Subject: Driverless mower for our dealer range

Hello,

We build grounds-care machines and sell them through dealers to contractors, councils and sports clubs. Our customers can't find enough drivers. We would like you to design an autonomous, battery-electric zero-turn mower with a 40-inch cut. An operator of up to 120 kg rides it once round a new site to teach it, and after that it mows alone. We expect to sell about 1,000 a year.

It should cut at any height from 50 to 110 mm, set without tools, travel at 2 m/s and work on slopes of 15 degrees. We need four hours of mowing from a charge, and a full recharge within 12 hours from our existing charger, which gives 30 A to batteries of 45 V nominal. It must also take our 60 V, 660 Wh tool battery (140 x 260 x 120 mm) as a reserve.

For gates, trailers and low branches, keep it within 1,250 mm wide when running straight, 1,700 mm long and 950 mm high with nobody aboard. Our trailers allow 400 kg. It works in rain and is hosed near, so IPX4.

People will be close by. Anyone standing on either side must be able to stop it, and so must touching an obstacle ahead. The blades must stop within 5 seconds. Without power it has to hold itself on the slope, yet staff must be able to free it and push it away.

Dealers should be able to change the blades, and whatever rubs on the ground, with hand tools. Our aim is a factory cost of 10,000 euros.

Regards,
Product manager, grounds care

The designer's answer:

**Fitting a 40-inch cut into 1.7 metres**

The deck sets the plan of the machine. Two blades with 30 mm of overlap would each be 525 mm long. To pass each other they need about 200 mm of stagger, so the cutting area is 725 mm long. Three blades of 360 mm, 330 mm apart across and with the middle one 165 mm ahead, also overlap by 30 mm, clear each other by 9 mm and need only 525 mm. The machine comes to 1,544 mm, and the two-blade deck would take it past 1,700. The three cut 2 x 330 + 360 = 1,020 mm.

Two rear wheels drive and steer by their difference in speed, and two casters carry the front. Each caster tyre sweeps 195 mm round its swivel. The deck's nose is only 158 mm behind the swivels' line, so a square front would lie in that sweep. I slant both halves of the front back instead.

One motor and a belt could turn all three blades, but the belt would have to follow the deck's travel and would be one more wearing part. I give each blade its own 1.2 kW motor, with the blade on the motor's shaft. At 4,600 rpm the tips run at 87 m/s.

**Energy, and where its weight goes**

Fourteen iron-phosphate cells of 280 Ah give 44.8 V and 12.5 kWh. With 80% used, that is 10 kWh, so four hours allow 2.5 kW on average. Lead-acid at about 35 Wh/kg would weigh some 360 kg for the same energy and leave only 40 kg for the mower. My cells weigh 76 kg. They stand in three rows over the drive axle, where their weight gives grip, and the fifteenth place holds the battery manager. Foam between the cells lets them swell.

The cells sit in an aluminium tub. A die-casting tool of this size doesn't suit 1,000 a year and the cost aim, and a welded box has long seams to seal, so the tub is sand cast on one core. A 5 mm aluminium tray closes it, carries fuses and inverters, and spreads their heat.

**Climbing, holding and being pushed**

Driverless on 15 degrees, 340 kg pulls back with 863 N. I add a tenth of the weight for rolling in grass, which makes 1.2 kN, or 118 N m at each wheel of 197 mm radius. A hub motor for that torque would be large. A worm gear wastes power and resists pushing. I use a 6.5 N m motor and two spur stages, 84/16 x 87/17 = 26.9 to 1. At 95% efficiency that gives 166 N m rated at 2.3 m/s, and 408 N m for short peaks at lower speed. At peak the last mesh carries 408 / 0.087 = 4.7 kN on 26 mm of module 2 teeth, about 300 MPa at the root, so the gears are case-hardened 16MnCr5.

An 8 N m spring brake on each motor holds 215 N m at the wheel. With the rider aboard the slope asks for 115. A quarter turn of a lever frees each brake.

Each gear axle reaches from its wheel to the machine's middle, so two in line would collide. Turned half round, one motor lies ahead of the axle and the other behind. Both sides are then the same unit, with one set of casting dies, which serves the cost aim. Case and cover are gravity die castings.

The wheel's centre stands 103 mm outside the outer bearing's middle. Even if the drive wheels carried all 460 kg, 2.26 kN x 103 mm on a 30 mm shaft gives 88 MPa. That is low for hardened 42CrMo4, but it reverses with every turn of the wheel, so fatigue at the bearing seat's shoulder, bumps included, has still to be worked out. The wheels also try to splay, so cross tubes and gussets brace the axle plates and a rod ties the two cases together below the axle.

**Frame and front end**

The frame is welded from bent tube and laser-cut plate, which need no dedicated press tools. I allow 1 kN on each caster going downhill with the rider, doubled for bumps. With the caster swung forward, one 40 x 2.5 mm rail taking this alone sees 2 kN x 429 mm / 2,600 mm³ = 330 MPa at its strut. That calls for S355, and leaves only 25 MPa to its yield on a guessed load. The inner spine tubes share the load; how much they take, the rail's twist and the fatigue of the weld at the strut must be calculated before release.

**A deck that moves without a driver**

A pedal is no use here, and four separate actuators would have to be kept in step. Two cross shafts with 102 mm arms carry the deck on four adjustable hangers. A tie rod couples the shafts and one self-locking actuator turns them. Through 49 degrees the deck moves 84 mm, and the blade edges go from 125 down to 41 mm. For an estimated 60 kg of deck the actuator needs about 660 N, and it has 2,000. Its pin lies in a slot, so the deck can ride up over a hump. Cables to the blade motors hang in a free S to follow it.

Steel baffles close the front to 6 mm below the blade edges, behind a chain curtain. Bolted strips take the rubbing at the sides.

**The rider, the rain and the stop loop**

The rider is aboard for one lap, so the seat back folds flat. The covers are ASA mouldings, 3 mm thick, and I don't ask them to carry a person's weight. An 8 mm aluminium pan on four posts does that. At 5 mm, 1,200 N in the middle of its 444 mm span would put 137 MPa on it, against about 195 at yield, and it would dip some 12 mm. Doubled for bumps that is past yield. At 8 mm the doubled load gives 274 x (5/8)² = 107 MPa, and the single load a dip of 3 mm.

Key, stop button, seat switch, a paddle on each side and the bumper's contact strip lie in one loop. Opening it cuts the inverters' gate supply, drops the wheel brakes and shorts the blade motors through resistors. No software is involved.

**Building and servicing it**

The frame is welded first, then takes the lift, gear axles, deck, casters and wheels. Tub, sensor head and covers follow. The gear axle's case and cover are warmed to 90 °C so that the bearings slide in. That makes it a bench job, and dealers should exchange the whole unit. A blade hangs on one M10 bolt and each side strip on four M8 bolts.

**Check against the brief**

- Learning a site and mowing alone: to be tested. Stereo camera, lidar and satellite receiver are aboard, but the navigation has still to be proved.
- Cut: met, 1,020 mm, at 41 to 125 mm height, set by a switch on the console.
- Speed: met, 2.3 m/s.
- Slope: torque met driverless. With a 120 kg rider the wheels need 160 N m. A first gear pair of 83/17 would give them only 154; 84/16 gives 154 x 5.25 / 4.88 = 166 N m. That is only 4% to spare on my guess for rolling, so the controller must limit long climbs while teaching, which is still to be programmed, until the motors' heat has been measured on such a climb. Grip on wet grass is to be tested. Tipping, with and without the rider, is not yet worked out; that needs the centre of gravity.
- Four hours: to be tested against the 2.5 kW average.
- Recharge: met, 280 Ah / 30 A = 9.3 hours.
- Tool battery: met, it has a dock under a lift-off hatch.
- Size: met, 1,544 x 1,105 x 835 mm running straight. The deeper bumper may take the length up to 1,700 mm, but no further. In a spot turn a caster tyre swings out to 657 mm from the middle.
- Mass: met, 340 kg.
- Rider of 120 kg: to be tested. The pan holds by calculation; the tray under its posts is to be proof-loaded.
- IPX4: to be tested.
- Stopping from either side: met, by the paddles.
- Stopping on touch: missed. The strip is about 950 mm wide and the mower 1,105, so its edges are bare. It also misses whatever is higher or lower than its 36 mm. At 2.3 m/s the brakes need at least 0.4 m, far more than the 28 mm strip can give, so the ranging sensors must slow the machine first. A deeper bumper must cover the front's full width and height but for the sensors' view; 156 mm of length is free for it, but only 95 mm ahead of the casters' sweep. The slowing must be safety-rated, down to a speed from which the mower stops within the bumper's give. That speed, the bumper's depth and its mounts ahead of the casters have to be worked out together.
- Blades within 5 seconds: to be tested; I expect about 3.
- Holding without power: brake torque met, 215 N m against 115; the tyres' grip on wet grass is to be tested.
- Freeing and pushing: missed on a slope; provided on the level, with the effort to be tested. The levers sit near the middle under the tub and are awkward to reach. On a slope 340 kg could roll over whoever reaches in, so a sprung handle at the rear must free both brakes and let them grip again when let go, which calls for brake releases that don't latch. Their torque and travel, the linkage to both and the pull at the handle have to be worked out.
- Hand tools: met for blades and strips, and for the gauge wheels, on one M10 bolt each.
- Cost: not costed; parts and labour have yet to be added up against the 10,000 euros. The shared gear axle, the sand-cast tub and the laser-cut plate serve it.

One more compromise: with the deck fully up, the middle blade motor is 4 mm below a frame tube, so the deck floats over humps only when lowered. At 110 mm, the brief's highest cut, it can rise 19 mm.

To be done next, as the model below has none of it yet: deeper bumper, safety-rated slowing and brake handle, which hold up its release.

design.py (build123d, millimetres) builds the pieces and their assembly, and ends with product, the parts list, where each made piece names the folder of its shop programs. Its other words: bodies: what moves as one, the first standing still; joins: how the copies of a body hold; joints: a tree, each at 0 in the pose drawn; stops: copies that meet at the end of a range; loops: pins that close a linkage; couples: gears, screws, belts and cables; rolls: how it runs on the floor; cables: drawn only; order: each copy with the way it comes from, and how far; show: about six seconds of the product at work; along: threaded on before the wire is fixed; carries: the load of its use; yearly: how many are made in a year; spec: the ratings, loads, sizes and flows of such a product; drives: what moves each axis. Part 1 of 6:

FILE: design.py
"""Autonomous 40-inch zero-turn mower. x runs to the rear from the drive axle, y to the right, z up from the ground."""

import math
from collections import namedtuple
from functools import cache

from build123d import *


SIDES = (-1, 1)  # left, right
X, Y, Z = Vector(1, 0, 0), Vector(0, 1, 0), Vector(0, 0, 1)
UP = (Align.CENTER, Align.CENTER, Align.MIN)
PITCH = {3: 0.5, 4: 0.7, 5: 0.8, 6: 1, 8: 1.25, 10: 1.5, 12: 1.75, 20: 1.5, 25: 1.5}
CLEAR = {3: 3.4, 4: 4.5, 5: 5.5, 6: 6.6, 8: 9, 10: 11, 12: 13}
RIVET_HOLE, RIVET_HEAD = 7, 1  # M5 blind rivet nuts give thin walls their thread
Drill = namedtuple("Drill", "at way d depth kind", defaults=["through"])  # kind: through, blind, flat, ream, tap or blind tap
Bore = namedtuple("Bore", "at d top floor fit", defaults=[False])  # a milled round pocket; fit: finished with the boring head


def polar(r, angle, about=(0, 0)):
    return about[0] + r * math.cos(math.radians(angle)), about[1] + r * math.sin(math.radians(angle))


def slope(angle):
    return math.tan(math.radians(angle))


# ---- Frame
RAIL_D, TUBE_D, STRUT_D, TUBE_WALL = 40, 34, 30, 2.5
RAIL_BEND, TUBE_BEND, NOTCH_PLAY = 70, 60, 0.2
CASTER_X, CASTER_Y = -1050, 462
HEAD_TUBE_D, HEAD_TUBE_Z, HEAD_TUBE_H, HEAD_MOUTH, HEAD_PLUG_H = 64, 290, 143, 52.5, 4
RAIL_Y, RAIL_Z = 345, 447
LOWER_Y, LOWER_Z, LOWER_FRONT = 275, 335, -575
POST_X, POST_Z, POST_H = 300, 292, 116  # the posts at the tail
SPLASH_T, SPLASH_SCREWS = 1.5, [(POST_X, z) for z in (352, 386)]
CROSS_X, CROSS_Y, UPPER_CROSS_Z, LOWER_CROSS_Z, REAR_CROSS_Z = -1108, 400, 395, 315, 376
SPINE_Y, SPINE_Z, SPINE_KNEE, SPINE_END = 120, 430, -840, -615
MAST_X, MAST_Z, MAST_END = -907, 596, -781
MAST_FOOT = LOWER_CROSS_Z + (MAST_X - CROSS_X) * (SPINE_Z - LOWER_CROSS_Z) / (SPINE_KNEE - CROSS_X)
STRUT_TOP, STRUT_FOOT = Vector(-690, RAIL_Y, RAIL_Z), Vector(-495, LOWER_Y, LOWER_Z)
RAIL_PATH = [(CASTER_X, CASTER_Y, 362), (-845, RAIL_Y, RAIL_Z), (-300, RAIL_Y, RAIL_Z), (-252, LOWER_Y, LOWER_Z)]
LOWER_PATH = [(POST_X, -LOWER_Y, 0), (LOWER_FRONT, -LOWER_Y, 0), (LOWER_FRONT, LOWER_Y, 0), (POST_X, LOWER_Y, 0)]
CROSS_PATH = [(CASTER_X - CROSS_X, -CASTER_Y, 0), (0, -CROSS_Y, 0), (0, CROSS_Y, 0), (CASTER_X - CROSS_X, CASTER_Y, 0)]
SPINE_PATH = [(CROSS_X, 0, LOWER_CROSS_Z), (SPINE_KNEE, 0, SPINE_Z), (SPINE_END, 0, SPINE_Z), (LOWER_FRONT, 0, LOWER_Z)]
MAST_PATH = [(0, 0, 0), (0, 0, MAST_Z - MAST_FOOT), (MAST_END - MAST_X, 0, MAST_Z - MAST_FOOT)]
BEARER_X, BEARER_W, BEARER_T, TUB_BOLT_Y = 207, 50, 6, 225  # two flats carry the tub
AXLE_PLATE_T, AXLE_PILOT = 10, 77
AXLE_BRACE_X, AXLE_GUSSET_T = 60, 6  # ahead of the axle and behind it, a cross tube and two gussets take the wheels' tilting moment
RAIL_GUSSET_T, RAIL_GUSSET_Z = 5, 428
FOOT_BEARER_X, FOOT_BEARER_T, FOOT_SCREW_Y = (-770, -670), 5, (176, 300)
HEEL_X, HEEL_Y = -500, 160  # a bracket under each footrest's rear end
HOOD_X, HOOD_W, HOOD_TOP, HOOD_LEG, HOOD_OUT, HOOD_T = -518, 140, 492, 80, 110, 3  # the red sensor hoods
SENSOR_PLATE_T, HOOD_PLATE_Y, HORN_PLATE_Y = 4, 366, RAIL_Y - RAIL_D / 2 - 5.1
FRONT_HORN, HOOD_HORN, SIDE_CAMERA = (-878, 332), (-550, 392), (-540, 464)
HORN_EAR, HORN_SPAN, SIDE_CAMERA_SPAN = 42, 30, 76
HOOP_Y, HOOP_FOOT_T = 440, 5
HOOP_FOOT_Z = HOOD_TOP + HOOP_FOOT_T
HOOP_PATH = [(-640, 0, 482), (-738, 0, 580), (-738, 0, 818), (-485, 0, 818), (-485, 0, HOOP_FOOT_Z)]

# ---- Casters
TRAIL, CASTER_R, CASTER_W = 69, 126, 92
FORK_TOP, FORK_W, FORK_T, FORK_BEND = 279, 124, 6, 8
FORK_WINDOW = [(-9, -34, 4), (38, -118, 6), (60, -114, 6), (28, -34, 4)]
CASTER_HUB_W, CASTER_SPAN = 84, 64  # over and between the wheel's two 6201 bearings
STEM_SEATS = (HEAD_TUBE_Z - FORK_TOP, HEAD_TUBE_Z - FORK_TOP + 100)  # the two 6205 bearings
END_THREAD = 20  # M20 x 1.5 on the caster stems and the axles
PRESS, K5 = 0.02, 0.01  # how much tighter than a bearing's ring its bore and its shaft are
SHIELD_PRESS = 0.01  # a steel seat gives less than an aluminium one, so it is less tight
END_PLAY = 0.3  # one seat of each driven shaft is so much deeper, so that its two bearings are never pinched
BEARINGS = {"6201": (12, 32, 10), "6203": (17, 40, 12), "6204": (20, 47, 14), "6205": (25, 52, 15), "6206": (30, 62, 16)}

# ---- Drive wheels and gear axles. A gear axle's z points at its wheel from the joint of case and cover, its x at its motor
TYRE_R, TYRE_W, TRACK, TREAD_PITCHES, TREAD_DEPTH = 197, 170, 790, 44, 5
RIM_R, RIM_FLANGE_R, RIM_W = 86, 98, 150
MOTOR_TEETH, LAY_WHEEL_TEETH, FIRST_MODULE = 16, 84, 1.5
LAY_TEETH, AXLE_TEETH, SECOND_MODULE = 17, 87, 2
BACKLASH, GEAR_YIELD = 0.1, 0.95
RATIO = LAY_WHEEL_TEETH / MOTOR_TEETH * AXLE_TEETH / LAY_TEETH
FIRST_CENTRES, SECOND_CENTRES = FIRST_MODULE * (MOTOR_TEETH + LAY_WHEEL_TEETH) / 2, SECOND_MODULE * (LAY_TEETH + AXLE_TEETH) / 2
MOTOR_AT = (160, 0)
LAY_ANGLE = -math.degrees(math.acos((SECOND_CENTRES**2 + MOTOR_AT[0] ** 2 - FIRST_CENTRES**2) / (2 * SECOND_CENTRES * MOTOR_AT[0])))
LAY_AT = polar(SECOND_CENTRES, LAY_ANGLE)
CASE_PLAN = [(-100, -104, 96), (236, -122, 76), (236, 68, 66), (-100, 114, 96)]
CASE_WALL, CASE_ROOM, COVER_ROOM, CASE_PAD, CASE_NOSE = 6, 34, 24, 56, 98
CASE_DRAFT, STOCK = 2, 1.5  # on all gravity die castings
CASE_SCREWS = [(-108, 0), (0, -117), (150, -125), (170, 85), (-77, 77)]
CASE_DOWELS = [(-78, -78), (95, 95)]
CASE_EAR_R, CASE_EAR_H = 9, 12
AXLE_TIE_AT, AXLE_TIE_L = (0, 111), 480  # a rod ties the two cases together below the axle, so that the wheels can't splay
CASE_BOLTS = [polar(52, 45 + 90 * k) for k in range(4)]
FILLER_AT = (-52, -40)
SPLIT_Y = LOWER_Y - AXLE_PLATE_T / 2 - CASE_PAD
STATOR_D, STATOR_STACK, STATOR_GAP_D, ROTOR_BORE, STATOR_Z = 115, 50, 87, 72, -106
BARREL_R, BARREL_FLOOR, BARREL_END, SHIELD_T = 69, -45, -120, 12
SHIELD_SCREWS = [polar(64, 45 + 90 * k) for k in range(4)]
BRAKE_Z, BRAKE_L, BRAKE_SCREWS = BARREL_END - SHIELD_T, 42.8, [polar(45, 90 + 120 * k) for k in range(3)]
BRAKE_COVER_R, BRAKE_COVER_H, BRAKE_COVER_T, BRAKE_COVER_SCREWS = 56.5, 76, 2.5, [polar(63.5, 120 * k) for k in range(3)]
LEAD_SLOT_X, LEAD_SLOT, MOTOR_GROMMET = -53.8, (22, 8), (-44, 0)
MOTOR_CABLE, BLADE_CABLE, PHASE_LEAD, GROMMET_WALL = 13, 11, 4.5, 2  # a phase lead holds 6 mm2
RELEASE_GRIP = 0.8  # the grommet's bore is so much tighter than the brake's release rod
BRAKE_BORE, ENCODER_SCREWS, ENCODER_MAGNET, MAGNET_POCKET = 31, [(0, s * 23) for s in SIDES], (6, 3), 1
RELEASE_AT, RELEASE_D, RELEASE_SQUARE, RELEASE_TOP, RELEASE_LEVER, RELEASE_LEVER_T, RELEASE_TURN = (34, 0), 10, 7, BRAKE_COVER_H + 3, 55, 4, 90
AXLE_WHEEL_Z, AXLE_WHEEL_W, AXLE_WHEEL_BORE = 5, 26, 34
LAY_WHEEL_Z, LAY_WHEEL_W, LAY_WHEEL_BORE = -19, 16, 25
OUTER_BEARING_Z, HUB_Z, HUB_SEAT, HUB_TAPER, HUB_DRAW = 70, 140, 50, 0.1, 2  # a taper of 1:10 carries the wheel's torque; its nut is drawn to 250 N m
HUB_MOUTH = 30 + K5 - HUB_TAPER * HUB_DRAW
HUB_BORE = HUB_MOUTH - HUB_TAPER * HUB_SEAT
HUB_FACE, HUB_FLANGE, HUB_END = TRACK / 2 + 8 - SPLIT_Y - HUB_Z, 12, 93
WHEEL_BOLTS = [polar(62, 45 + 90 * k) for k in range(4)]
HUB_CAP_R, HUB_CAP_H, HUB_CAP_T, HUB_CAP_SCREWS = 52, 8, 3, [polar(43.5, 60 * k) for k in range(6)]
Key = namedtuple("Key", "w h length sunk")  # DIN 6885 A
WHEEL_KEY, LAY_KEY, HUB_KEY, BRAKE_KEY, BLADE_KEY = Key(10, 8, 22, 5), Key(8, 7, 14, 4), Key(8, 7, 40, 5), Key(5, 5, 16, 3), Key(6, 6, 25, 3.5)
HUB_KEY_D = 29  # the taper's diameter where the keyseat begins
AXLE_KEYS = [(WHEEL_KEY, AXLE_WHEEL_BORE, AXLE_WHEEL_Z + AXLE_WHEEL_W / 2), (HUB_KEY, HUB_KEY_D, HUB_Z + HUB_SEAT / 2)]
LAY_KEYS = [(LAY_KEY, LAY_WHEEL_BORE, LAY_WHEEL_Z + LAY_WHEEL_W / 2)]
MOTOR_KEYS = [(BRAKE_KEY, 14, BRAKE_Z - 10)]
MOTOR_SHAFT_END = -178

# ---- Deck. Its pieces count z from its top face
DECK_Z, DECK_T, DECK_Y, DECK_SIDE_T = 252, 3, 537, 4
DECK_NOSE, DECK_CORNER, DECK_REAR, DECK_BAY = (-892, 0), (-640, DECK_Y), -235, (-286, 184)  # the rear skirt stays 10 from the blades
DECK_HALF = [DECK_BAY, (DECK_REAR, 283), (DECK_REAR, 440), (-289, DECK_Y), DECK_CORNER]
FRONT_FLANGE, REAR_FLANGE = 57, 135  # the rear one reaches below the blades
BAND_T, BAND_H, BAND_FROM = 4, 25, 110  # a band ties the rear flanges together along their lower edge
DECK_RIB_Y, DECK_RIB_T = 200, 5
FRONT_ANGLE = math.degrees(math.atan2(DECK_CORNER[0] - DECK_NOSE[0], DECK_Y))
BLADE_L, BLADE_W, BLADE_T, BLADE_Z, BLADE_BEVEL, BLADE_EDGE, BLADE_LAND = 360, 56, 4, -127, 30, 100, 0.4
SPINDLES = [(-428, -330), (-593, 0), (-428, 330)]
SPINDLE_HOLE, SPINDLE_BOLTS, RING_T = 178, [polar(98, 60 * k) for k in range(6)], 10
SPINDLE_FLANGE, SPINDLE_H, SPINDLE_FINS = 10, 57, 36
SPINDLE_STATOR_D, SPINDLE_STACK, SPINDLE_GAP_D, SPINDLE_ROTOR_BORE, SPINDLE_STATOR_Z = 150, 20, 112, 98, 12
SPINDLE_TOP_BEARING, SPINDLE_LOW_BEARING, SPINDLE_NOSE, CARRIER_Z = 40, -68, -78, -84
SPINDLE_SCREWS, SPINDLE_GROMMET = [polar(80, 30 + 90 * k) for k in range(4)], (-46, 0)
CARRIER_BORE, SEAL_RING_D = 22, 30
SPINDLE_KEYS = [(BLADE_KEY, CARRIER_BORE, -103)]
BAFFLE_R, BAFFLE_H, MIDDLE_ARC, OUTER_ARC, TAB_T = 189, 130, 198, 128, 8  # they shut the whole front, to 6 below the cutting edges
BAFFLES = [(SPINDLES[0], 198, (-42, 25)), (SPINDLES[1], 180, (-55, 0, 55)), (SPINDLES[2], 162, (-25, 42))]  # axis, heading, tabs
BAFFLE_BOLT_R = 208
GAUGE_X, GAUGE_Z, GAUGE_STEP, GAUGE_R, GAUGE_W = -725, -84, 14, 54, 46
STRIP_T, STRIP_BOLTS = 6, [(-649, -117), (-468, -117), (-308, -117), (-219, -100)]
TAIL_EYE, TAIL_EYE_D, TAIL_EYE_WALL, TAIL_EYE_L = (-204, -127), 16, 1.5, 12
CURTAIN_Z, CURTAIN_H, CURTAIN_ROD_D, CURTAIN_FROM, CURTAIN_L, MESH_PITCH, MESH_COUNT = -67, 94, 8, 10, 512, 12, 14
MESH_WIRE, MESH_ROWS, CURTAIN_EYE = 2.4, 10, 9
CURTAIN_PATH, CURTAIN_BEND = [(0, 0, 50), (0, 0, 0), (CURTAIN_L, 0, 0), (CURTAIN_L, 0, 50)], 12
FRONT_BRACKET_AT, FRONT_BRACKET_L, FRONT_BRACKET_T = 345, 76, 4
DECK_EYES, DECK_EYE_Z, DECK_EYE_T = (140, 200), -43, 4  # along the right front flange

# ---- Deck lift
LIFT_X, LIFT_Z, LIFT_D = (-800, -363), 379, 25
ARM, ARM_R, ARM_T, ARM_ANGLE, SLOTTED_ANGLE = 102, 23, 6, 29, -27
HANGER_Y, ARM_GAP, ARM_BRIDGE_T, LIFT_HALF = 393.5, 31, 4, 414.5
CRANK_HUB_D, CRANK_HUB_Y, CRANK_HUB_L, CRANK_PIN_Y, LEVER_HUB_L, CROSS_PIN_D = 34, 363.5, 45.5, 386, 44, 8
LEVER_ANGLE, ACTUATOR_LEVER, TIE_LEVER, TIE_Y, LEVER_PIN_Y = 130, 104, 70, 55, 14
BLOCK_W, BLOCK_H, BLOCK_T, BLOCK_SPAN, BRACKET_T = 64, 48, 32, 44, 5
TRUNNION_D, SLEEVE_D = 20, 32
HANGER_FOOT, EYE_D, EYE_L, EYE_HOLE, HANGER_ROD, LUG_T = 43, 22, 70, 12, 125, 5
EYE_SLEEVE_D, EYE_WASHER_T, LUG_GAP = 14, 4, EYE_D + 0.6
ARM_TIPS = [polar(ARM, ARM_ANGLE, (x, LIFT_Z)) for x in LIFT_X]
ACTUATOR_EYE, ACTUATOR_FOOT = polar(ACTUATOR_LEVER, LEVER_ANGLE, (LIFT_X[0], LIFT_Z)), (-500, 459)
ACTUATOR_SHUT, ACTUATOR_TRAVEL = 270, 83
TIE_PINS = [polar(TIE_LEVER, LEVER_ANGLE, (x, LIFT_Z)) for x in LIFT_X]
DRAG_Y, DRAG_FRAME, DRAG_DECK, LINK_T, LINK_W, ROD_T = 170, (-240, 296), (-480, 310), 6, 26, 8
SHOULDER_L, PIVOT_HOLE, CLEVIS_GAP = 10, 10.4, LINK_T + 0.6
LIFT_SWEEP, FLOAT, SLOT_ANGLE = 49, 20, 105  # the actuator's pin has so much slot behind it

# ---- Tub, battery and electronics
TUB_FLOOR = LOWER_Z + RAIL_D / 2 + BEARER_T
TUB_TOP, TUB_WALL, TUB_DRAFT, TUB_Y, TUB_STEP, TUB_END = 607, 6, 2.4, 286, 502, 235
TUB_PLAN = [(-416, -TUB_Y, 24), (326, -TUB_Y, 24), (326, TUB_Y, 24), (-416, TUB_Y, 24)]
TUB_PROFILE = [(-TUB_END, TUB_FLOOR, 10), (TUB_END, TUB_FLOOR, 10), (240, 482, 16), (360, 506), (360, 640), (-450, 640), (-450, TUB_STEP), (-305, TUB_STEP, 30), (-240, 440, 30)]
FLANGE_PLAN = [(-442, -280, 10), (-412, -325, 10), (360, -325, 14), (360, 325, 14), (-412, 325, 10), (-442, 280, 10)]
FLANGE_H, FLANGE_T = 20, 6
TUB_MARKS, TUB_FRONT_MARK_Y = [(-272, 578), (-188, 552), (36, 390)], 131  # spotted for accessories
TUB_PADS, TUB_RIBS, TUB_PAD_Z = [(-82, 24), (-13, 18), (151, 48)], (283, 309), 577  # under the flange
WEEP_HOLES = [(e * 150, s * 271) for e in SIDES for s in SIDES]
TRAY_T, TRAY_SCREWS = 5, [(x, s * 270) for x in (-378, 296) for s in SIDES]
TRAY_Z = TUB_TOP + TRAY_T
TRAY_PLAN = [(-432, -304, 45), (352, -304, 12), (352, 304, 12), (-432, 304, 45)]
TRAY_WINDOWS, TRAY_WINDOW = [(-275, 0), (-110, 0), (94, 0)], (30, 300)
KERB, KERB_Y, FRONT_KERB, REAR_KERB = 6, 282, (-412, -74), (-56, 314)
CELL_T, CELL_W, CELL_H, CELL_POLES, POLE_H = 72, 174, 204, 123, 3  # 280 Ah iron-phosphate cells
POLES, POLE_THREAD = [(0, s * CELL_POLES / 2) for s in SIDES], 8
CELL_ROWS, BUSBAR_T, BUSBAR_HUMP, END_PLATE_T, END_LIP, END_FOOT, STACK_PLAY = 5, 2, 6, 3, 16, 34, 3
CELL_PAD_T, CELL_GAP, LINER_T, LINER_H, MAT_T = 3, 2, 2, 200, 3  # foam is squeezed to the gap between the cells; liners and rubber keep their cans off all metal
CELL_PITCH, ROW_PITCH, STACK_FLOOR = CELL_T + CELL_GAP, CELL_W + LINER_T, TUB_FLOOR + TUB_WALL
CELL_Z, ROW_SPAN = STACK_FLOOR + MAT_T, ROW_PITCH - CELL_POLES
STACK_END, STACK_SIDE = (CELL_ROWS * CELL_PITCH + CELL_GAP) / 2 + LINER_T, (3 * ROW_PITCH + LINER_T) / 2
TIE_BOLTS, STACK_ROD = [(s * (STACK_SIDE + 4.5), z) for s in SIDES for z in (60, 170)], 410
END_RIB_T, END_RIB_DEPTH, END_RIB_Z, END_RIB_HOLE = 4, 45, 150, 18
INVERTER_SIZE, CONTROLLER_SIZE, BOARD_T, BOARD_INSET, PAD_T = (90, 134), (120, 170), 1.6, 5, 1
INVERTERS = [(-345, -138, 0), (-345, 0, 0), (-345, 138, 0), (-200, -90, 0), (-200, 90, 0)]  # three blades, two wheels
INVERTER_PADS = {"plus": (30, 44), "minus": (30, -44), "U": (36, 24), "V": (36, 0), "W": (36, -24), "signal": (-37, 0), "sense": (-36, -28)}
CONTROLLER_AT, CONTROLLER_LIFT = (14, -135), 8
CONTROLLER_PLUGS = {"supply": (-48, 62), "tap": (-48, 42), "actuator": (-48, 20), "seat": (-48, -16), "coil": (-48, -33), "front": (-48, -57),
                    "drives": (48, 58), "computer": (48, 33), "stop": (48, 14), "sides": (48, -16), "console": (48, -50)}
Unit = namedtuple("Unit", "at size span")  # a bought box with two ears, span apart along y
FUSE, ISOLATOR = Unit((100, 215), (34, 70, 30), 88), Unit((152, 215), (54, 70, 40), 88)
CONTACTOR, FUSE_BLOCK = Unit((212, 215), (54, 54, 62), 72), Unit((268, 215), (44, 70, 30), 88)
CONVERTER = Unit((195, -215), (120, 74, 38), 92)
COMPUTER, DOCK = Unit((10, 130), (116, 160, 52), 178), Unit((195, 0), (150, 280, 50), 298)
DOCK_FLOOR, PACK_SIZE = 12, (140, 260, 120)
BRANCH_FUSES, BUS_BLOCK = Unit((-235, -215), (110, 60, 30), 78), Unit((-120, -215), (24, 60, 22), 78)
BLADE_BRAKES = [Unit((-278 + 38 * k, 217), (36, 84, 50), 100) for k in range(3)]
EAR_T, GROMMET_HOLE, SOCKET_THREAD, PLUG_L, PLUG_KNEE = 3, 14, 25, 64, 40

# ---- Covers
WALL, COVER_Y, COVER_DRAFT, FIELD_DEPTH = 3, 299, 1.8, 0.5
SEAM_X, SEAM_GAP, SEAM_DRAFT = -65.5, 1, 1  # seat base and hood meet here, each with a closed wall
SEAT_PLAN = [(-420, -COVER_Y, 45), (SEAM_X + 50, -COVER_Y, 30), (SEAM_X + 50, COVER_Y, 30), (-420, COVER_Y, 45)]
SEAT_POST, SEAT_PAN_T, SEAT_POSTS = 77, 8, [(x, s * 222) for x in (-385, -165) for s in SIDES]
SEAT_POST_D, SEAT_BUSH_D, SEAT_BUSH_HEAD, SEAT_SWITCH_AT, SEAT_SWITCH_D = 25, 12, 1.5, (-275, 0), 80
SEAT_H, SEAT_PAD_T, SHOULDER_H, HOOD_H = SEAT_POST + SEAT_PAN_T + WALL, 8, 131, 154
BACK_Y, BACK_FRONT, BACK_REAR, BACK_H = 245, -420, -95, 35
BACK_Z = TRAY_Z + SEAT_H + SEAT_PAD_T
BACK_PIN, BACK_PIN_D, BACK_PIN_Y, BACK_OPEN = (-110, 727), 10, (-275, 295), 94.3
BACK_RIBS, BASE_RIB, RIB_T = (226, 235), 260, 1.8  # they share the pin's load with the walls
BAY_FRONT, BAY_REAR, BAY_Y = -386, -83, BACK_Y + 2
BACK_STOP, BACK_STOP_Y = 10, 219  # the open seat back leans with its ribs on a shoulder in each rear corner of its bay
HOOD_PLAN = [(SEAM_X - 50, -COVER_Y, 30), (326, -COVER_Y, 12), (326, COVER_Y, 12), (SEAM_X - 50, COVER_Y, 30)]
HOOD_PIN, HOOD_EAR_Y, HINGE_LUG_T, HOOD_OPEN = (337, 630), 230, 10, 80
MAGNET_D, MAGNET_H, HOOD_MAGNET, HATCH_MAGNET_Y, HOOD_KEEPER_T, HATCH_KEEPER_T = 20, 8, (-38, 250), 178, 1.5, 2.5
HATCH_X, HATCH_L, HATCH_W, HATCH_H, HATCH_GRIP_X, HATCH_GRIP_SPAN, COLLAR_H = 205, 190, 410, 40, 6, 230, 10
STOP_AT, STOP_WINDOW = (75, 708), (90, 60)
HANDLE_D, HANDLE_BEND, HANDLE_X, HANDLE_H, HANDLE_SPAN, HANDLE_OUT, HANDLE_RISE = 22, 28, -255, 25, 142, 78, 66
HANDLE_LUG_T, HANDLE_SEAL_T, SQUEEZE, SEAL_GRIP = 6, 8, 0.32, 1
HANDLE_PATH = [(e * HANDLE_SPAN / 2, HANDLE_H + up, out) for e in SIDES for up, out in [(0, 0), (0, HANDLE_OUT), (HANDLE_RISE, HANDLE_OUT)][::-e]]
FENDER_Z, FENDER_TOP, FENDER_Y, FENDER_DRAFT, FENDER_ARCH = 360, 574, 447, 1.5, 468
FENDER_SCREWS, FENDER_SCREW_Y, FENDER_BOLTS, FENDER_BOLT_Z, FENDER_BRACKET_T = (-15, 235), 335, (10, 210), 542, 5
CUP_AT, CUP_R, CUP_FLOOR = (52, 388), 38, 508
POCKET_AT, POCKET_ANGLE, POCKET_SIZE, POCKET_H, POCKET_T = (-131, 455), 42, (80, 39), 24, 3
TAIL_DRAIN_D = 8
TAIL_X, TAIL_Z, TAIL_SIZE, TAIL_SCREW_Y, TAIL_SENSOR_Y = 244, 363, (612, 102, 112), 190, 110  # the rear bumper
BAR_X, BAR_Z, BAR_DEPTH, BAR_HALF, BAR_H, BAR_CORNER, BAR_CORNER_ANGLE = -1130, 365, 22, 416, 66, 366, 22
BAR_SCREW_Y, BAR_SENSOR_Y, LAMP_Y, LAMP_SIZE, BAR_FIELD, SENSOR_D = 115, 157, 271, (132, 20), 1, 22
BAR_CAP_AT, BAR_CAP_SIZE, BAR_CAP_H, BAR_CAP_SCREW_Y = (-1112, 265, 399), (68, 230), 32, 92
BUMPER_X, BUMPER_Z, BUMPER_H, BUMPER_DEPTH, CARRIER_T = -1156, 313, 36, 28, 4
BUMPER_PATH = [(-1098, -451), (BUMPER_X + CARRIER_T / 2, -402), (BUMPER_X + CARRIER_T / 2, 402), (-1098, 451)]
BUMPER_SCREWS, BUMPER_SCREW_Z = [s * y for y in (64, 250, 341) for s in SIDES], 285
FOOTREST_Y, FOOTREST_W, FOOTREST_T, FOOTREST_REAR = 238, 192, 2.5, -470
FOOTREST_Z = RAIL_Z + RAIL_D / 2 + FOOT_BEARER_T
FOOTREST_PROFILE = [(FOOTREST_REAR, FOOTREST_T / 2), (-850, FOOTREST_T / 2), (-884, -32), (-884, -53)]
DIMPLES = [(x, y) for x in (-815, -720, -625, -575, -525) for y in (-60, -30, 0, 30, 60)]
DIMPLE_D, DIMPLE_H, DIMPLE_HOLE = 12, 3, 6
TUNNEL_Z, TUNNEL_H, TUNNEL_Y, TUNNEL_REAR, TUNNEL_SCREW = FOOTREST_Z + FOOTREST_T, 108, 164, -446, (-550, 153)

# ---- Sensor head and console
MAST_PLATE_T, MAST_PLATE_Y, CHEEK_T, HEAD_POST, CAP_POST = 5, 156, 6, 75, 70
MAST_PLATE_Z = MAST_Z + TUBE_D / 2 + MAST_PLATE_T
NECK_Z = MAST_PLATE_Z + HEAD_POST + WALL
HEAD_POSTS = [(x, s * 96) for x in (-880, -832) for s in SIDES]
COWL_Z, COWL_Y, COWL_DRAFT, COWL_SCREW, COWL_SEAM = 486, 169, 1.5, (-858, 623), -826
COWL_PLAN = [(-950, -125, 40), (-942, -COWL_Y, 18), (-620, -COWL_Y, 8), (-620, COWL_Y, 8), (-942, COWL_Y, 18), (-950, 125, 40)]
COWL_FIELD, COWL_FIELD_Z, NECK_SEAM = (176, 44), 585, -847
COWL_SLOPE = [(-636, 490), (-800, 678)]
GUARD_BOLTS, GUARD_SPACER_D, GUARD_SEAT_D, GUARD_SEAT_Y, GUARD_HEAD_Y = [(-808, 623), (-751, 552)], 12, 17.5, 184.5, 186
GUARD_Z, GUARD_TOP, GUARD_DRAFT = 536, 786, 1
GUARD_POCKETS, GUARD_POCKET_W, GUARD_POCKET_H = [(-811, -797), (-793, -779)], 9, 12
CAP_PLAN = [(-1018, -48, 70), (-958, -150, 70), (-822, -150, 18), (-822, 150, 18), (-958, 150, 70), (-1018, 48, 70)]
CAP_H, CAP_SCREWS, CAMERA_PLATE_T = 92, [(-965, s * 84) for s in SIDES], 4
LIDAR_SCREWS = [(-915, s * 40) for s in SIDES]
HEAD_CAMERA, ANTENNA = Unit((-985, 0), (44, 84, 34), 100), Unit((-890, 0), (96, 96, 30), 114)
CONSOLE_AT, CONSOLE_SIZE, CONSOLE_Z, CONSOLE_LOW, CONSOLE_TRAY_T = (-572, 365), (416, 110), 680, 47, 5
CONSOLE_HIGH = HEAD_POST + 2 * WALL - CONSOLE_LOW
CONSOLE_POSTS, JOYSTICK_X, STOP_BUTTON_X, CONSOLE_GROMMET_X = (-158, 82), -84, 14, -30  # from the console's middle
SELECTORS, BUTTON_HOLE = {"mode": (-35, -26), "blades": (-35, 26), "height": (52, -26)}, 22.3
CONSOLE_CABLE, KEY_PLATE = 8, (48, 29)
WRIST_AT, WRIST_H, WRIST_SCREWS = (182, -10), 46, (-16, 16)


# ======== Ways of drawing that many pieces share


def outline(corners):
    """A flat face through corners (u, v), or (u, v, radius) where they are rounded."""
    spots, turns = [Vector(c[0], c[1]) for c in corners], []
    for k, (corner, spot) in enumerate(zip(corners, spots)):
        back, on = (spots[k - 1] - spot).normalized(), (spots[(k + 1) % len(spots)] - spot).normalized()
        r, half = (corner[2] if len(corner) > 2 else 0), math.radians(back.get_angle(on)) / 2
        turns.append([spot + back * (r / math.tan(half)), spot + (back + on).normalized() * (r / math.sin(half) - r), spot + on * (r / math.tan(half))] if r else [spot])
    edges = []
    for turn, following in zip(turns, turns[1:] + turns[:1]):
        edges += [Edge.make_three_point_arc(*turn)] if len(turn) > 1 else []
        edges += [Edge.make_line(turn[-1], following[0])] if (turn[-1] - following[0]).length > 1e-6 else []
    return Face(Wire(edges))


def inset(corners, by):
    """The corners of an outline that runs anticlockwise, each side moved in by so much (one size, or one a side). Radii follow."""
    by, moved = by if isinstance(by, list) else [by] * len(corners), []
    for k, c in enumerate(corners):
        a, b = ((Vector(*q[:2]) - Vector(*p[:2])).normalized() for p, q in ((corners[k - 1], c), (c, corners[(k + 1) % len(corners)])))
        turn = a.cross(b).Z
        spot = Vector(*c[:2]) + (b * by[k - 1] - a * by[k]) / turn
        moved.append((spot.X, spot.Y, max(c[2] - math.copysign(1, turn) * by[k], 1)) if len(c) > 2 else (spot.X, spot.Y))
    return moved


def oblong(length, width, r, x=0, y=0):
    return [(x + u * length / 2, y + v * width / 2, r) for u, v in ((-1, -1), (1, -1), (1, 1), (-1, 1))]


def stepped(plan, levels, wall=0):
    """A solid that rises from a plan through levels (z, step in). With a wall it is the room inside, which is open below."""
    if wall:
        side = [(-step, z) for z, step in levels]
        side = inset([(-999, side[0][1]), *side, (-999, side[-1][1])], [-1] + [wall] * (len(side) + 1))[1:-1]
        levels = [(z, -u) for u, z in side]
    return Solid.make_loft([Pos(0, 0, z) * outline(inset(plan, step)).outer_wire() for z, step in levels], ruled=True)


def across(corners, y0, y1):
    """A side outline (x, z), drawn out from y0 to y1."""
    return Solid.extrude(Plane.XZ.offset(-y0) * outline(corners), Y * (y1 - y0))


def lengthwise(corners, x0, x1):
    """An end outline (y, z), drawn out from x0 to x1."""
    return Solid.extrude(Plane.YZ.offset(x0) * outline(corners), X * (x1 - x0))


def boss(spot, r, z0, z1, draft=CASE_DRAFT):
    """A round boss or well that is r at z1 and widens towards z0."""
    return Solid.make_cone(r + abs(z1 - z0) * slope(draft), r, abs(z1 - z0), Plane((*spot, z0), z_dir=Z * (z1 - z0)))


def fold(points, t, r):
    """The section of a bent sheet, about its middle line."""
    spots, left, right = [Vector(*p) for p in points], [], []
    ways = [(b - a).normalized() for a, b in zip(spots, spots[1:])]
    for spot, a, b in zip(spots, ways[:1] + ways, ways + ways[-1:]):
        out, turn = Z.cross(a + b) / (1 + a.dot(b)) * t / 2, a.cross(b).Z
        left.append((*tuple(spot + out)[:2], (r if turn > 0 else r + t) if abs(turn) > 1e-6 else 0))
        right.append((*tuple(spot - out)[:2], (r + t if turn > 0 else r) if abs(turn) > 1e-6 else 0))
    return outline(right + left[::-1])


def drills(holes):
    """The room that a list of drilled holes takes. A blind thread has three pitches of core hole and the drill's point below it."""
    room = []
    for hole in holes:
        r, deep = hole.d / 2, hole.depth
        side = [(0, 0), (r, 0), (r, deep), (0, deep)]
        if hole.kind == "blind tap":
            core, end = r - PITCH[hole.d] / 2, deep + 3 * PITCH[hole.d]
            side[3:] = [(core, deep), (core, end), (0, end + core * slope(31))]
        if hole.kind == "blind":
            side[3] = (0, deep + r * slope(31))
        room.append(Plane(hole.at, z_dir=hole.way) * Solid.revolve(Plane.XZ * outline(side), 360, Axis.Z))
    return room


def pockets(bores):
    return [Solid.make_cylinder(b.d / 2, abs(b.top - b.floor), Plane((*b.at, min(b.top, b.floor)))) for b in bores]


def finished(blank, holes=(), bores=(), between=None):
    """A blank with its holes and bores, faced down to lie between two heights."""
    with BuildPart() as piece:
        add(blank)
        if between:
            split(bisect_by=Plane.XY.offset(between[0]), keep=Keep.TOP)
            split(bisect_by=Plane.XY.offset(between[1]), keep=Keep.BOTTOM)
        for room in (pockets(bores), drills(holes)):
            if room:
                add(room, mode=Mode.SUBTRACT)
    return piece.part


def plate(corners, t, holes=(), middle=False):
    """A flat blank with round holes (x, y, d); it lies on z = 0, or has its middle there."""
    with BuildPart() as flat:
        with BuildSketch():
            add(outline(corners))
            for x, y, d in holes:
                with Locations((x, y)):
                    Circle(d / 2, mode=Mode.SUBTRACT)
        extrude(amount=t / 2 if middle else t, dir=Z, both=middle)
    return flat.part


def link(length, r0, r1, t, d0, d1):
    """A flat arm with round ends, and a hole in each."""
    lean = math.degrees(math.asin((r0 - r1) / length))
    with BuildPart() as arm:
        with BuildSketch():
            with BuildLine():
                hub = CenterArc((0, 0), r0, 90 - lean, 180 + 2 * lean)
                tip = CenterArc((length, 0), r1, lean - 90, 180 - 2 * lean)
                Line(hub @ 1, tip @ 0)
                Line(tip @ 1, hub @ 0)
            make_face()
            Circle(d0 / 2, mode=Mode.SUBTRACT)
            if d1:
                with Locations((length, 0)):
                    Circle(d1 / 2, mode=Mode.SUBTRACT)
        extrude(amount=t / 2, both=True)
    return arm.part


def turned(profile):
    """A round piece about z, from half its section (r, z)."""
    with BuildPart() as piece:
        with BuildSketch(Plane.XZ):
            add(outline(profile))
        revolve(axis=Axis.Z)
    return piece.part


def stepped_shaft(start, steps, bore=0, edge=0.5):
    """Half the section of a shaft or sleeve from z = start through steps (d, z at its end), with broken edges. A third size is the d that a step tapers to."""
    profile, z = [(bore / 2 + edge, start)] if bore else [(0, start)], start
    for k, (d, end, *taper) in enumerate(steps):
        tip = taper[0] if taper else d
        rises, falls = k == 0 or steps[k - 1][0] < d - 4 * edge, k == len(steps) - 1 or steps[k + 1][0] < tip - 4 * edge
        profile += [(d / 2 - edge, z), (d / 2, z + edge)] if rises else [] if taper else [(d / 2, z)]
        profile += [(tip / 2, end - edge), (tip / 2 - edge, end)] if falls else [(tip / 2, end)]
        z = end
    return profile + ([(bore / 2 + edge, z), (bore / 2, z - edge), (bore / 2, start + edge)] if bore else [(0, z)])


def seats(steps, *numbers):
    """The diameters of a shaft that are ground."""
    return [d for k in numbers for d in steps[k][::2]]


def tube(path, d, wall, bend=0):
    """A tube along a path; a rod if it has no wall."""
    with BuildPart() as piece:
        with BuildLine() as middle:
            FilletPolyline(*path, radius=bend) if bend else Line(*path)
        with BuildSketch(Plane(path[0], z_dir=Vector(path[1]) - Vector(path[0]))):
            Circle(d / 2)
            if wall:
                Circle(d / 2 - wall, mode=Mode.SUBTRACT)
        sweep(path=middle.wire())
    return piece.part


def notch(spot, way, d, reach=50):
    """The hole saw's cut that fits a tube's end to another tube of diameter d."""
    return Drill(Vector(spot) - Vector(way).normalized() * reach, Vector(way).normalized(), d + NOTCH_PLAY, 2 * reach)


def gear_section(module, teeth):
    """Involute teeth of 20 degrees, the first on x."""
    pitch_r = module * teeth / 2
    base, root, tip = pitch_r * math.cos(math.radians(20)), pitch_r - 1.25 * module, pitch_r + module
    involute = lambda r: math.degrees(math.sqrt(max((r / base) ** 2 - 1, 0)) - math.acos(min(base / r, 1)))
    half = lambda r: 90 / teeth - math.degrees(BACKLASH / 2 / pitch_r) + involute(pitch_r) - involute(r)
    low, edges = max(base, root + 0.35 * module), []
    flank = [(r, half(r)) for r in (low, (low + tip) / 2, tip)]
    foot, waist = min(half(low) + math.degrees(0.25 * module / root), 170 / teeth), root + 0.35 * module
    for k in range(teeth):
        spot = lambda r, a: polar(r, a + 360 * k / teeth)
        edges += [Edge.make_three_point_arc(*(spot(r, s * a) for r, a in flank)) for s in SIDES]
        edges += [Edge.make_line(spot(root, s * foot), spot(waist, s * half(low))) for s in SIDES]
        edges += [Edge.make_line(spot(waist, s * half(low)), spot(low, s * half(low))) for s in SIDES if low > waist]
        edges += [Edge.make_line(spot(tip, -half(tip)), spot(tip, half(tip))), Edge.make_line(spot(root, foot), spot(root, 360 / teeth - foot))]
    return Face(Wire(edges))


def with_keyseats(blank, keys):
    with BuildPart() as shaft:
        add(blank)
        for key, d, z in keys:
            with BuildSketch(Plane.YZ.offset(d / 2 - key.sunk)):
                with Locations((0, z)):
                    SlotOverall(key.length, key.w, rotation=90)
            extrude(amount=key.h, mode=Mode.SUBTRACT)
    return shaft.part


def keyway_reach(key, d):
    return d / 2 + key.h - key.sunk + 0.3


def with_keyway(blank, key, d):
    with BuildPart() as hub:
        add(blank)
        Box(keyway_reach(key, d), key.w, 400, align=(Align.MIN, Align.CENTER, Align.CENTER), mode=Mode.SUBTRACT)
    return hub.part


def shell(skin, less=(), plus=(), wall=WALL):
    """A moulded cover: its skin less the room inside, with ribs and bosses, less its openings."""
    with BuildPart() as cover:
        add(skin(0))
        add(skin(wall), mode=Mode.SUBTRACT)
        for solid in plus:
            add(solid)
        for solid in less:
            add(solid, mode=Mode.SUBTRACT)
    return cover.part


def pins(spots, d, z0, z1):
    """Round holes along z."""
    return [Solid.make_cylinder(d / 2, z1 - z0, Plane((*spot, z0))) for spot in spots]


def slot(at, length, width, z0, z1, turn=0):
    """A round-ended slot through z0 to z1 that lies along x, or is turned from it."""
    with BuildPart() as room:
        with BuildSketch(Plane.XY.offset(z0)), Locations(at):
            SlotOverall(length, width, rotation=turn)
        extrude(amount=z1 - z0)
    return room.part


def ears(unit):
    return [(unit.at[0], unit.at[1] + s * unit.span / 2) for s in SIDES]


def taps(spots, d, t, z=0):
    """Threads through a plate that lies on z."""
    return [Drill((*spot, z + t), -Z, d, t, "tap") for spot in spots]


def mirrored(piece):
    with BuildPart() as other:
        add(mirror(piece, Plane.XZ, mode=Mode.PRIVATE))
    return other.part


# ======== Frame: steel tube and plate, MIG welded

SEAT_6205 = (BEARINGS["6205"][1] - PRESS) / 2
HEAD_SEATS = [Bore((0, 0), 2 * SEAT_6205, 115, 100, True), Bore((0, 0), 2 * SEAT_6205, 0, 15, True)]


def head_tube_section(stock=0):
    """The seats keep some stock until the frame is welded."""
    r, mouth, top = SEAT_6205 - stock, HEAD_MOUTH / 2, HEAD_TUBE_H
    return [(SEAT_6205 + 0.5, 0), (31.5, 0), (HEAD_TUBE_D / 2, 0.5), (HEAD_TUBE_D / 2, top - 0.5), (31.5, top), (mouth + 0.5, top), (mouth, top - 0.5),
            (mouth, 116), (r, 115.5 - 2 * stock), (r, 100), (22, 100), (22, 15), (r, 15), (r, 0.5 + stock)]


def make_head_tube():
    return turned(head_tube_section())


def make_head_plug():
    """Drawn top down: the crown lies on z = 0, and the soft skirt that rises from it is squeezed in the head tube."""
    r = HEAD_MOUTH / 2
    return turned([(0, 0), (29, 0), (31.5, 1.5), (32, HEAD_PLUG_H), (r + 0.45, HEAD_PLUG_H), (r + 0.35, 9), (r - 0.3, 12), (r - 2.3, 12), (r - 2.6, 3), (0, 3)])


def make_rail_gusset():
    """It fills the corner between head tube and rail; x runs from the head tube's middle."""
    a, b = RAIL_PATH[:2]
    rise, near = (b[2] - a[2]) / math.dist(a[:2], b[:2]), HEAD_TUBE_D / 2
    crown = a[2] + RAIL_D / 2 * math.hypot(1, rise)
    far = (RAIL_GUSSET_Z - 3 - crown) / rise
    return plate([(near, crown + near * rise), (far, RAIL_GUSSET_Z - 3), (far, RAIL_GUSSET_Z), (near, RAIL_GUSSET_Z)], RAIL_GUSSET_T, middle=True)


def rail_path(side):
    return [(x, side * y, z) for x, y, z in RAIL_PATH]


def rail_holes(side):
    return [notch(rail_path(side)[0], -Z, HEAD_TUBE_D), notch(rail_path(side)[-1], X, RAIL_D)]


def make_rail(side):
    return finished(tube(rail_path(side), RAIL_D, TUBE_WALL, RAIL_BEND), rail_holes(side))


LOWER_HOLES = [notch(LOWER_PATH[k], -Z, RAIL_D) for k in (0, -1)]


def make_lower_frame():
    return finished(tube(LOWER_PATH, RAIL_D, TUBE_WALL, RAIL_BEND), LOWER_HOLES)


CAP_SCREW_WAY = Vector(1, 0, -1).normalized()
CROSS_NOTCHES = [notch(CROSS_PATH[k], -Z, HEAD_TUBE_D) for k in (0, -1)]
CAP_RIVET_HOLES = [Drill(Y * (s * BAR_CAP_AT[1] + e * BAR_CAP_SCREW_Y) - CAP_SCREW_WAY * TUBE_D / 2, CAP_SCREW_WAY, RIVET_HOLE, 4) for s in SIDES for e in SIDES]
UPPER_CROSS_HOLES = CROSS_NOTCHES + CAP_RIVET_HOLES


def make_upper_cross_tube():
    return finished(tube(CROSS_PATH, TUBE_D, TUBE_WALL, TUBE_BEND), UPPER_CROSS_HOLES)


def make_lower_cross_tube():
    return finished(tube(CROSS_PATH, TUBE_D, TUBE_WALL, TUBE_BEND), CROSS_NOTCHES)


SPINE_HOLES = [notch(SPINE_PATH[0], Y, TUBE_D), notch(SPINE_PATH[-1], Y, RAIL_D)]


def make_spine_tube():
    return finished(tube(SPINE_PATH, TUBE_D, TUBE_WALL, TUBE_BEND), SPINE_HOLES)


MAST_HOLES = [notch(MAST_PATH[0], Vector(SPINE_PATH[1]) - Vector(SPINE_PATH[0]), TUBE_D)]


def make_mast_post():
    return finished(tube(MAST_PATH, TUBE_D, TUBE_WALL, TUBE_BEND), MAST_HOLES)


STRUT_L = (STRUT_TOP - STRUT_FOOT).length
STRUT_LEAN = math.asin((STRUT_FOOT.X - STRUT_TOP.X) / STRUT_L)
STRUT_HOLES = [notch((0, 0, z), (math.cos(STRUT_LEAN), 0, -math.sin(STRUT_LEAN)), RAIL_D, 65) for z in (0, STRUT_L)]


def make_strut():
    return finished(tube([(0, 0, 0), (0, 0, STRUT_L)], STRUT_D, TUBE_WALL), STRUT_HOLES)


POST_HOLES = [Drill((0, RAIL_D / 2, z - POST_Z), -Y, RIVET_HOLE, 4) for _, z in SPLASH_SCREWS]


def make_tail_post():
    return finished(tube([(0, 0, 0), (0, 0, POST_H)], RAIL_D, TUBE_WALL), POST_HOLES)


def make_splash_plate():
    """It shuts the wheel arch behind the tub."""
    corners = [(243, 342, 4), (310, 342, 4), (310, 398, 4), (284, 398, 2), (284, 420, 2), (295.5, 420, 2), (295.5, 488, 4), (243, 478, 4)]
    return plate(corners, SPLASH_T, [(*spot, CLEAR[5]) for spot in SPLASH_SCREWS], middle=True)


REAR_CROSS_HOLES = [notch((0, s * LOWER_Y, 0), -Z, RAIL_D) for s in SIDES] + [Drill((TUBE_D / 2, s * TAIL_SCREW_Y, 0), -X, RIVET_HOLE, 4) for s in SIDES]


def make_rear_cross_tube():
    return finished(tube([(0, -LOWER_Y, 0), (0, LOWER_Y, 0)], TUBE_D, TUBE_WALL), REAR_CROSS_HOLES)

def make_tub_bearer():
    return plate(oblong(BEARER_W, 2 * LOWER_Y + 20, 4), BEARER_T, [(0, s * TUB_BOLT_Y, CLEAR[8]) for s in SIDES])


AXLE_PLATE_HOLES = [Drill((*spot, AXLE_PLATE_T / 2), -Z, CLEAR[10], AXLE_PLATE_T) for spot in CASE_BOLTS]


def make_axle_plate():
    top = LOWER_Z - RAIL_D / 2 - TYRE_R
    corners = [(-62, -74, 30), (62, -74, 30), (150, top - 20, 10), (150, top), (-150, top), (-150, top - 20, 10)]
    return finished(plate(corners, AXLE_PLATE_T, [(0, 0, AXLE_PILOT + 0.3)], middle=True), AXLE_PLATE_HOLES)


def make_axle_gusset():
    """It stands on the axle plate's outer face and saddles the tube."""
    face, out = LOWER_Y + AXLE_PLATE_T / 2, LOWER_Y + RAIL_D / 2 + 7
    corners = [(face, TYRE_R), (face + 6, TYRE_R), (out, LOWER_Z - 45, 30), (out, LOWER_Z + 12, 4), (face, LOWER_Z + 12)]
    return plate(corners, AXLE_GUSSET_T, [(LOWER_Y, LOWER_Z, RAIL_D + NOTCH_PLAY)], middle=True)


AXLE_BRACE_HOLES = [notch((0, s * LOWER_Y, 0), X, RAIL_D) for s in SIDES]


def make_axle_brace():
    return finished(tube([(0, -LOWER_Y, 0), (0, LOWER_Y, 0)], TUBE_D, TUBE_WALL), AXLE_BRACE_HOLES)


def make_shaft_bracket():
    """A channel that holds the rail between its cheeks."""
    half, top = RAIL_D / 2 + 0.1 + BRACKET_T / 2, RAIL_Z - LIFT_Z - BLOCK_H / 2 + 4
    with BuildPart() as bracket:
        extrude(Plane.YZ * fold([(-half, top), (-half, BRACKET_T / 2), (half, BRACKET_T / 2), (half, top)], BRACKET_T, BRACKET_T), amount=36, both=True)
        add(across([(-37, -1), (37, -1), (37, 24), (13, top + 1), (-13, top + 1), (-37, 24)], -40, 40), mode=Mode.INTERSECT)
        add(pins([(s * BLOCK_SPAN / 2, 0) for s in SIDES], CLEAR[8], 0, BRACKET_T), mode=Mode.SUBTRACT)
    return bracket.part


FOOT_BEARER_TAPS = taps([(0, y - SPINE_Y) for y in FOOT_SCREW_Y], 5, FOOT_BEARER_T)


def make_foot_bearer():
    """It lies on the rail, and its leg stands on the spine tube."""
    drop = SPINE_Z + TUBE_D / 2 - RAIL_Z - RAIL_D / 2
    with BuildPart() as bearer:
        extrude(Plane.YZ * fold([(0, drop), (0, FOOT_BEARER_T / 2), (RAIL_Y - SPINE_Y + 6, FOOT_BEARER_T / 2)], FOOT_BEARER_T, FOOT_BEARER_T), amount=14, both=True)
    return finished(bearer.part, FOOT_BEARER_TAPS)


def make_heel_bracket():
    """It stands out from the rail, which it is notched for."""
    corners = [(HEEL_Y, FOOTREST_Z - 12, 4), (RAIL_Y - 6, FOOTREST_Z - 42), (RAIL_Y - 6, FOOTREST_Z), (HEEL_Y, FOOTREST_Z)]
    return plate(corners, FOOT_BEARER_T, [(RAIL_Y, RAIL_Z, RAIL_D + NOTCH_PLAY)], middle=True)


def make_sensor_hood():
    """Its top lies on z = 0 and runs out along y from the rail, which its legs are notched for."""
    half = (HOOD_W - HOOD_T) / 2
    with BuildPart() as hood:
        extrude(Plane.XZ * fold([(-half, -HOOD_LEG), (-half, -HOOD_T / 2), (half, -HOOD_T / 2), (half, -HOOD_LEG)], HOOD_T, 8), amount=HOOD_OUT, dir=Y)
        add(lengthwise([(-1, 1), (-1, -68), (28, -HOOD_LEG, 10), (HOOD_OUT - 8, -HOOD_LEG, 12), (HOOD_OUT, -14), (HOOD_OUT + 1, -14), (HOOD_OUT + 1, 1)], -HOOD_W, HOOD_W), mode=Mode.INTERSECT)
        with Locations(Location((0, 0, RAIL_Z - HOOD_TOP), (0, 90, 0))):
            Cylinder(RAIL_D / 2 + 0.1, 2 * HOOD_W, mode=Mode.SUBTRACT)
    return hood.part


def horn_screws(horn):
    return [(horn[0] + s * HORN_SPAN / 2, horn[1] + HORN_EAR) for s in SIDES]


SIDE_CAMERA_SCREWS = [(SIDE_CAMERA[0] + s * SIDE_CAMERA_SPAN / 2, SIDE_CAMERA[1]) for s in SIDES]
HOOD_PLATE_TAPS = taps(horn_screws(HOOD_HORN) + SIDE_CAMERA_SCREWS, 4, SENSOR_PLATE_T, -SENSOR_PLATE_T / 2)
HORN_PLATE_TAPS = taps(horn_screws(FRONT_HORN), 4, SENSOR_PLATE_T, -SENSOR_PLATE_T / 2)


def make_hood_plate():
    """It closes the hood's inner end, and carries horn and camera."""
    front, rear, top = HOOD_X - HOOD_W / 2 + HOOD_T, HOOD_X + HOOD_W / 2 - HOOD_T, HOOD_TOP - HOOD_T
    corners = [(front, 372, 8), (-520, 372, 8), (rear, 425, 8), (rear, top, 9), (front, top, 9)]
    return finished(plate(corners, SENSOR_PLATE_T, [(*HOOD_HORN, 12), (SIDE_CAMERA[0], SIDE_CAMERA[1] + 9, 8)], middle=True), HOOD_PLATE_TAPS)


def make_horn_plate():
    corners = [(-906, 312, 8), (-850, 312, 8), (-840, 400, 8), (-785, 408, 4), (-785, 440, 4), (-815, 440, 4), (-845, 412, 8), (-906, 388, 8)]
    return finished(plate(corners, SENSOR_PLATE_T, [(*FRONT_HORN, 12)], middle=True), HORN_PLATE_TAPS)


BAR_TAB_T = CROSS_X - TUBE_D / 2 - BAR_X
BAR_TAB_TAPS = taps([(0, 0)], 5, BAR_TAB_T)


def make_bar_tab():
    return finished(plate(oblong(26, 86, 3, y=-13), BAR_TAB_T), BAR_TAB_TAPS)


BUMPER_BRACKET_HOLES = [Drill((BUMPER_X + CARRIER_T, y, BUMPER_SCREW_Z), X, CLEAR[6], CARRIER_T) for y in BUMPER_SCREWS]


def make_bumper_bracket():
    """An angle under the lower cross tube."""
    x, z = BUMPER_X + 1.5 * CARRIER_T, LOWER_CROSS_Z - TUBE_D / 2 - CARRIER_T / 2
    with BuildPart() as bracket:
        extrude(Plane.XZ * fold([(x, 277), (x, z), (CROSS_X + 10, z)], CARRIER_T, CARRIER_T), amount=351, both=True)
    return finished(bracket.part, BUMPER_BRACKET_HOLES)


MAST_PLATE_TAPS = taps(HEAD_POSTS, 5, MAST_PLATE_T)


def make_mast_plate():
    half = [(-940, 116, 6), (-932, MAST_PLATE_Y, 10), (-790, MAST_PLATE_Y, 4)]
    holes = [(*spot, CLEAR[5]) for spot in LIDAR_SCREWS] + [(-835, 0, 40)]
    return finished(plate([(x, -y, r) for x, y, r in half] + half[::-1], MAST_PLATE_T, holes), MAST_PLATE_TAPS)


CHEEK_TAPS = taps(GUARD_BOLTS, 6, CHEEK_T, -CHEEK_T / 2) + taps([COWL_SCREW], 5, CHEEK_T, -CHEEK_T / 2)


def make_mast_cheek():
    corners = [(-875, 602, 4), (-815, 602, 10), (-754, 532, 8), (-733, 550, 8), (-802, 635, 10), (-875, 635, 4)]
    return finished(plate(corners, CHEEK_T, middle=True), CHEEK_TAPS)


def make_actuator_bracket():
    x, z = ACTUATOR_FOOT
    corners = [(LOWER_FRONT - 14, LOWER_Z + 8), (LOWER_FRONT + 14, LOWER_Z - 14), (x + 22, 400, 20), (x + 11, z + 12, 10), (x - 12, z + 12, 11), (x - 12, 424, 8), (LOWER_FRONT - 14, 372, 10)]
    return plate(corners, LINK_T, [(x, z, PIVOT_HOLE), (LOWER_FRONT, LOWER_Z, RAIL_D + NOTCH_PLAY)], middle=True)


PIVOT_TAP = taps([(0, 0)], 8, LINK_T, -LINK_T / 2)


def drag_lug(reach, half, lean=0):
    """A lug with its pivot at the origin and its welded edge at y = reach."""
    return finished(plate([(-14 - lean / 4, -14, 12), (14 - lean / 4, -14, 12), (lean + half, reach), (lean - half, reach)], LINK_T, middle=True), PIVOT_TAP)


def make_frame_drag_lug():
    return drag_lug(TUB_FLOOR - BEARER_T - DRAG_FRAME[1], 22, -BEARER_X - DRAG_FRAME[0])


def make_hoop():
    return tube(HOOP_PATH, TUBE_D, TUBE_WALL, TUBE_BEND)


def make_hoop_foot():
    """The hoop's front leg passes through its slot."""
    x, _, z = HOOP_PATH[0]
    with BuildPart() as foot:
        add(plate(oblong(236, 50, 8, -578), HOOP_FOOT_T))
        with BuildSketch():
            with Locations((x - (HOOD_TOP + HOOP_FOOT_T / 2 - z), 0)):
                SlotOverall(TUBE_D * math.sqrt(2) + HOOP_FOOT_T + 0.4, TUBE_D + 0.4)
        extrude(amount=HOOP_FOOT_T, mode=Mode.SUBTRACT)
    return foot.part


CONSOLE_TRAY_TAPS = taps([(x, 0) for x in CONSOLE_POSTS], 5, CONSOLE_TRAY_T, -CONSOLE_TRAY_T)


def make_console_tray():
    leg = HOOP_Y - TUBE_D / 2 - CONSOLE_AT[1] - CONSOLE_TRAY_T / 2
    with BuildPart() as tray:
        extrude(Plane.YZ.offset(-176) * fold([(-36, -CONSOLE_TRAY_T / 2), (leg, -CONSOLE_TRAY_T / 2), (leg, -30)], CONSOLE_TRAY_T, CONSOLE_TRAY_T), amount=276, dir=X)
        add(pins([(CONSOLE_GROMMET_X, 0)], GROMMET_HOLE + 8, -10, 10), mode=Mode.SUBTRACT)
    return finished(tray.part, CONSOLE_TRAY_TAPS)


# ======== Casters

AXLE_DROP = CASTER_R - FORK_TOP
FORK_HOLES = [Drill((TRAIL, s * FORK_W / 2, AXLE_DROP), -Y * s, 12.3, FORK_T) for s in SIDES]


def fork_pressing():
    half = (FORK_W - FORK_T) / 2
    with BuildPart() as fork:
        extrude(Plane.YZ * fold([(-half, -200), (-half, -FORK_T / 2), (half, -FORK_T / 2), (half, -200)], FORK_T, FORK_BEND), amount=120, both=True)
        cheek = [(-41, 1), (-41, -34, 10), (TRAIL - 11, AXLE_DROP - 36, 26), (TRAIL + 36, AXLE_DROP - 16, 26), (38, -16), (38, 1)]
        add(across(cheek, -FORK_W, FORK_W), mode=Mode.INTERSECT)
        add(pins([(0, 0)], 24.2, -FORK_T, 0), mode=Mode.SUBTRACT)
    return fork.part


def make_caster_fork():
    with BuildPart() as fork:
        add(fork_pressing())
        add([across(FORK_WINDOW, -FORK_W, FORK_W), *drills(FORK_HOLES)], mode=Mode.SUBTRACT)
    return fork.part


def make_fork_gusset():
    half = FORK_W / 2 - FORK_T
    return plate([(-half, -20), (half, -20), (half, 0, FORK_BEND + 0.2), (-half, 0, FORK_BEND + 0.2)], FORK_T)


STEM_TOP = STEM_SEATS[1] + BEARINGS["6205"][2]
CASTER_STEM = stepped_shaft(-FORK_T - 2, [(24, 0), (32, STEM_SEATS[0]), (25, STEM_TOP - 1), (17.6, STEM_TOP + 2.5), (END_THREAD, STEM_TOP + 25)])


def make_caster_stem():
    return turned(CASTER_STEM)


def sleeve(d, bore, length):
    return stepped_shaft(0, [(d, length)], bore, 0.3)


STEM_SPACER = sleeve(32, 25.5, STEM_SEATS[1] - STEM_SEATS[0] - BEARINGS["6205"][2])
WHEEL_SPACER = sleeve(18, 12.5, CASTER_SPAN)
FORK_SPACER = sleeve(18, 12.5, (FORK_W - CASTER_HUB_W) / 2 - FORK_T)


def make_stem_spacer():
    return turned(STEM_SPACER)


def make_wheel_spacer():
    return turned(WHEEL_SPACER)


def make_fork_spacer():
    return turned(FORK_SPACER)


def both_halves(half):
    """A section (r, z) that is the same on each side of z = 0."""
    return half + [(p[0], -p[1], *p[2:]) for p in half[::-1]]


def make_caster_tyre():
    w = CASTER_W / 2
    return turned(both_halves([(CASTER_R, 15, 60), (CASTER_R - 10, w, 26), (72, w, 30), (61, w - 9), (52, w - 9)]))


def make_caster_rim():
    w, hub, seat = CASTER_W / 2, CASTER_HUB_W / 2, (BEARINGS["6201"][1] - PRESS) / 2
    return turned(both_halves([(52, w - 9), (61, w - 9), (61, w - 5, 1.5), (54, w - 5, 2), (48, w - 10), (44, 4, 4), (20, 4, 3), (20, hub), (seat, hub), (seat, CASTER_SPAN / 2), (13, CASTER_SPAN / 2)]))
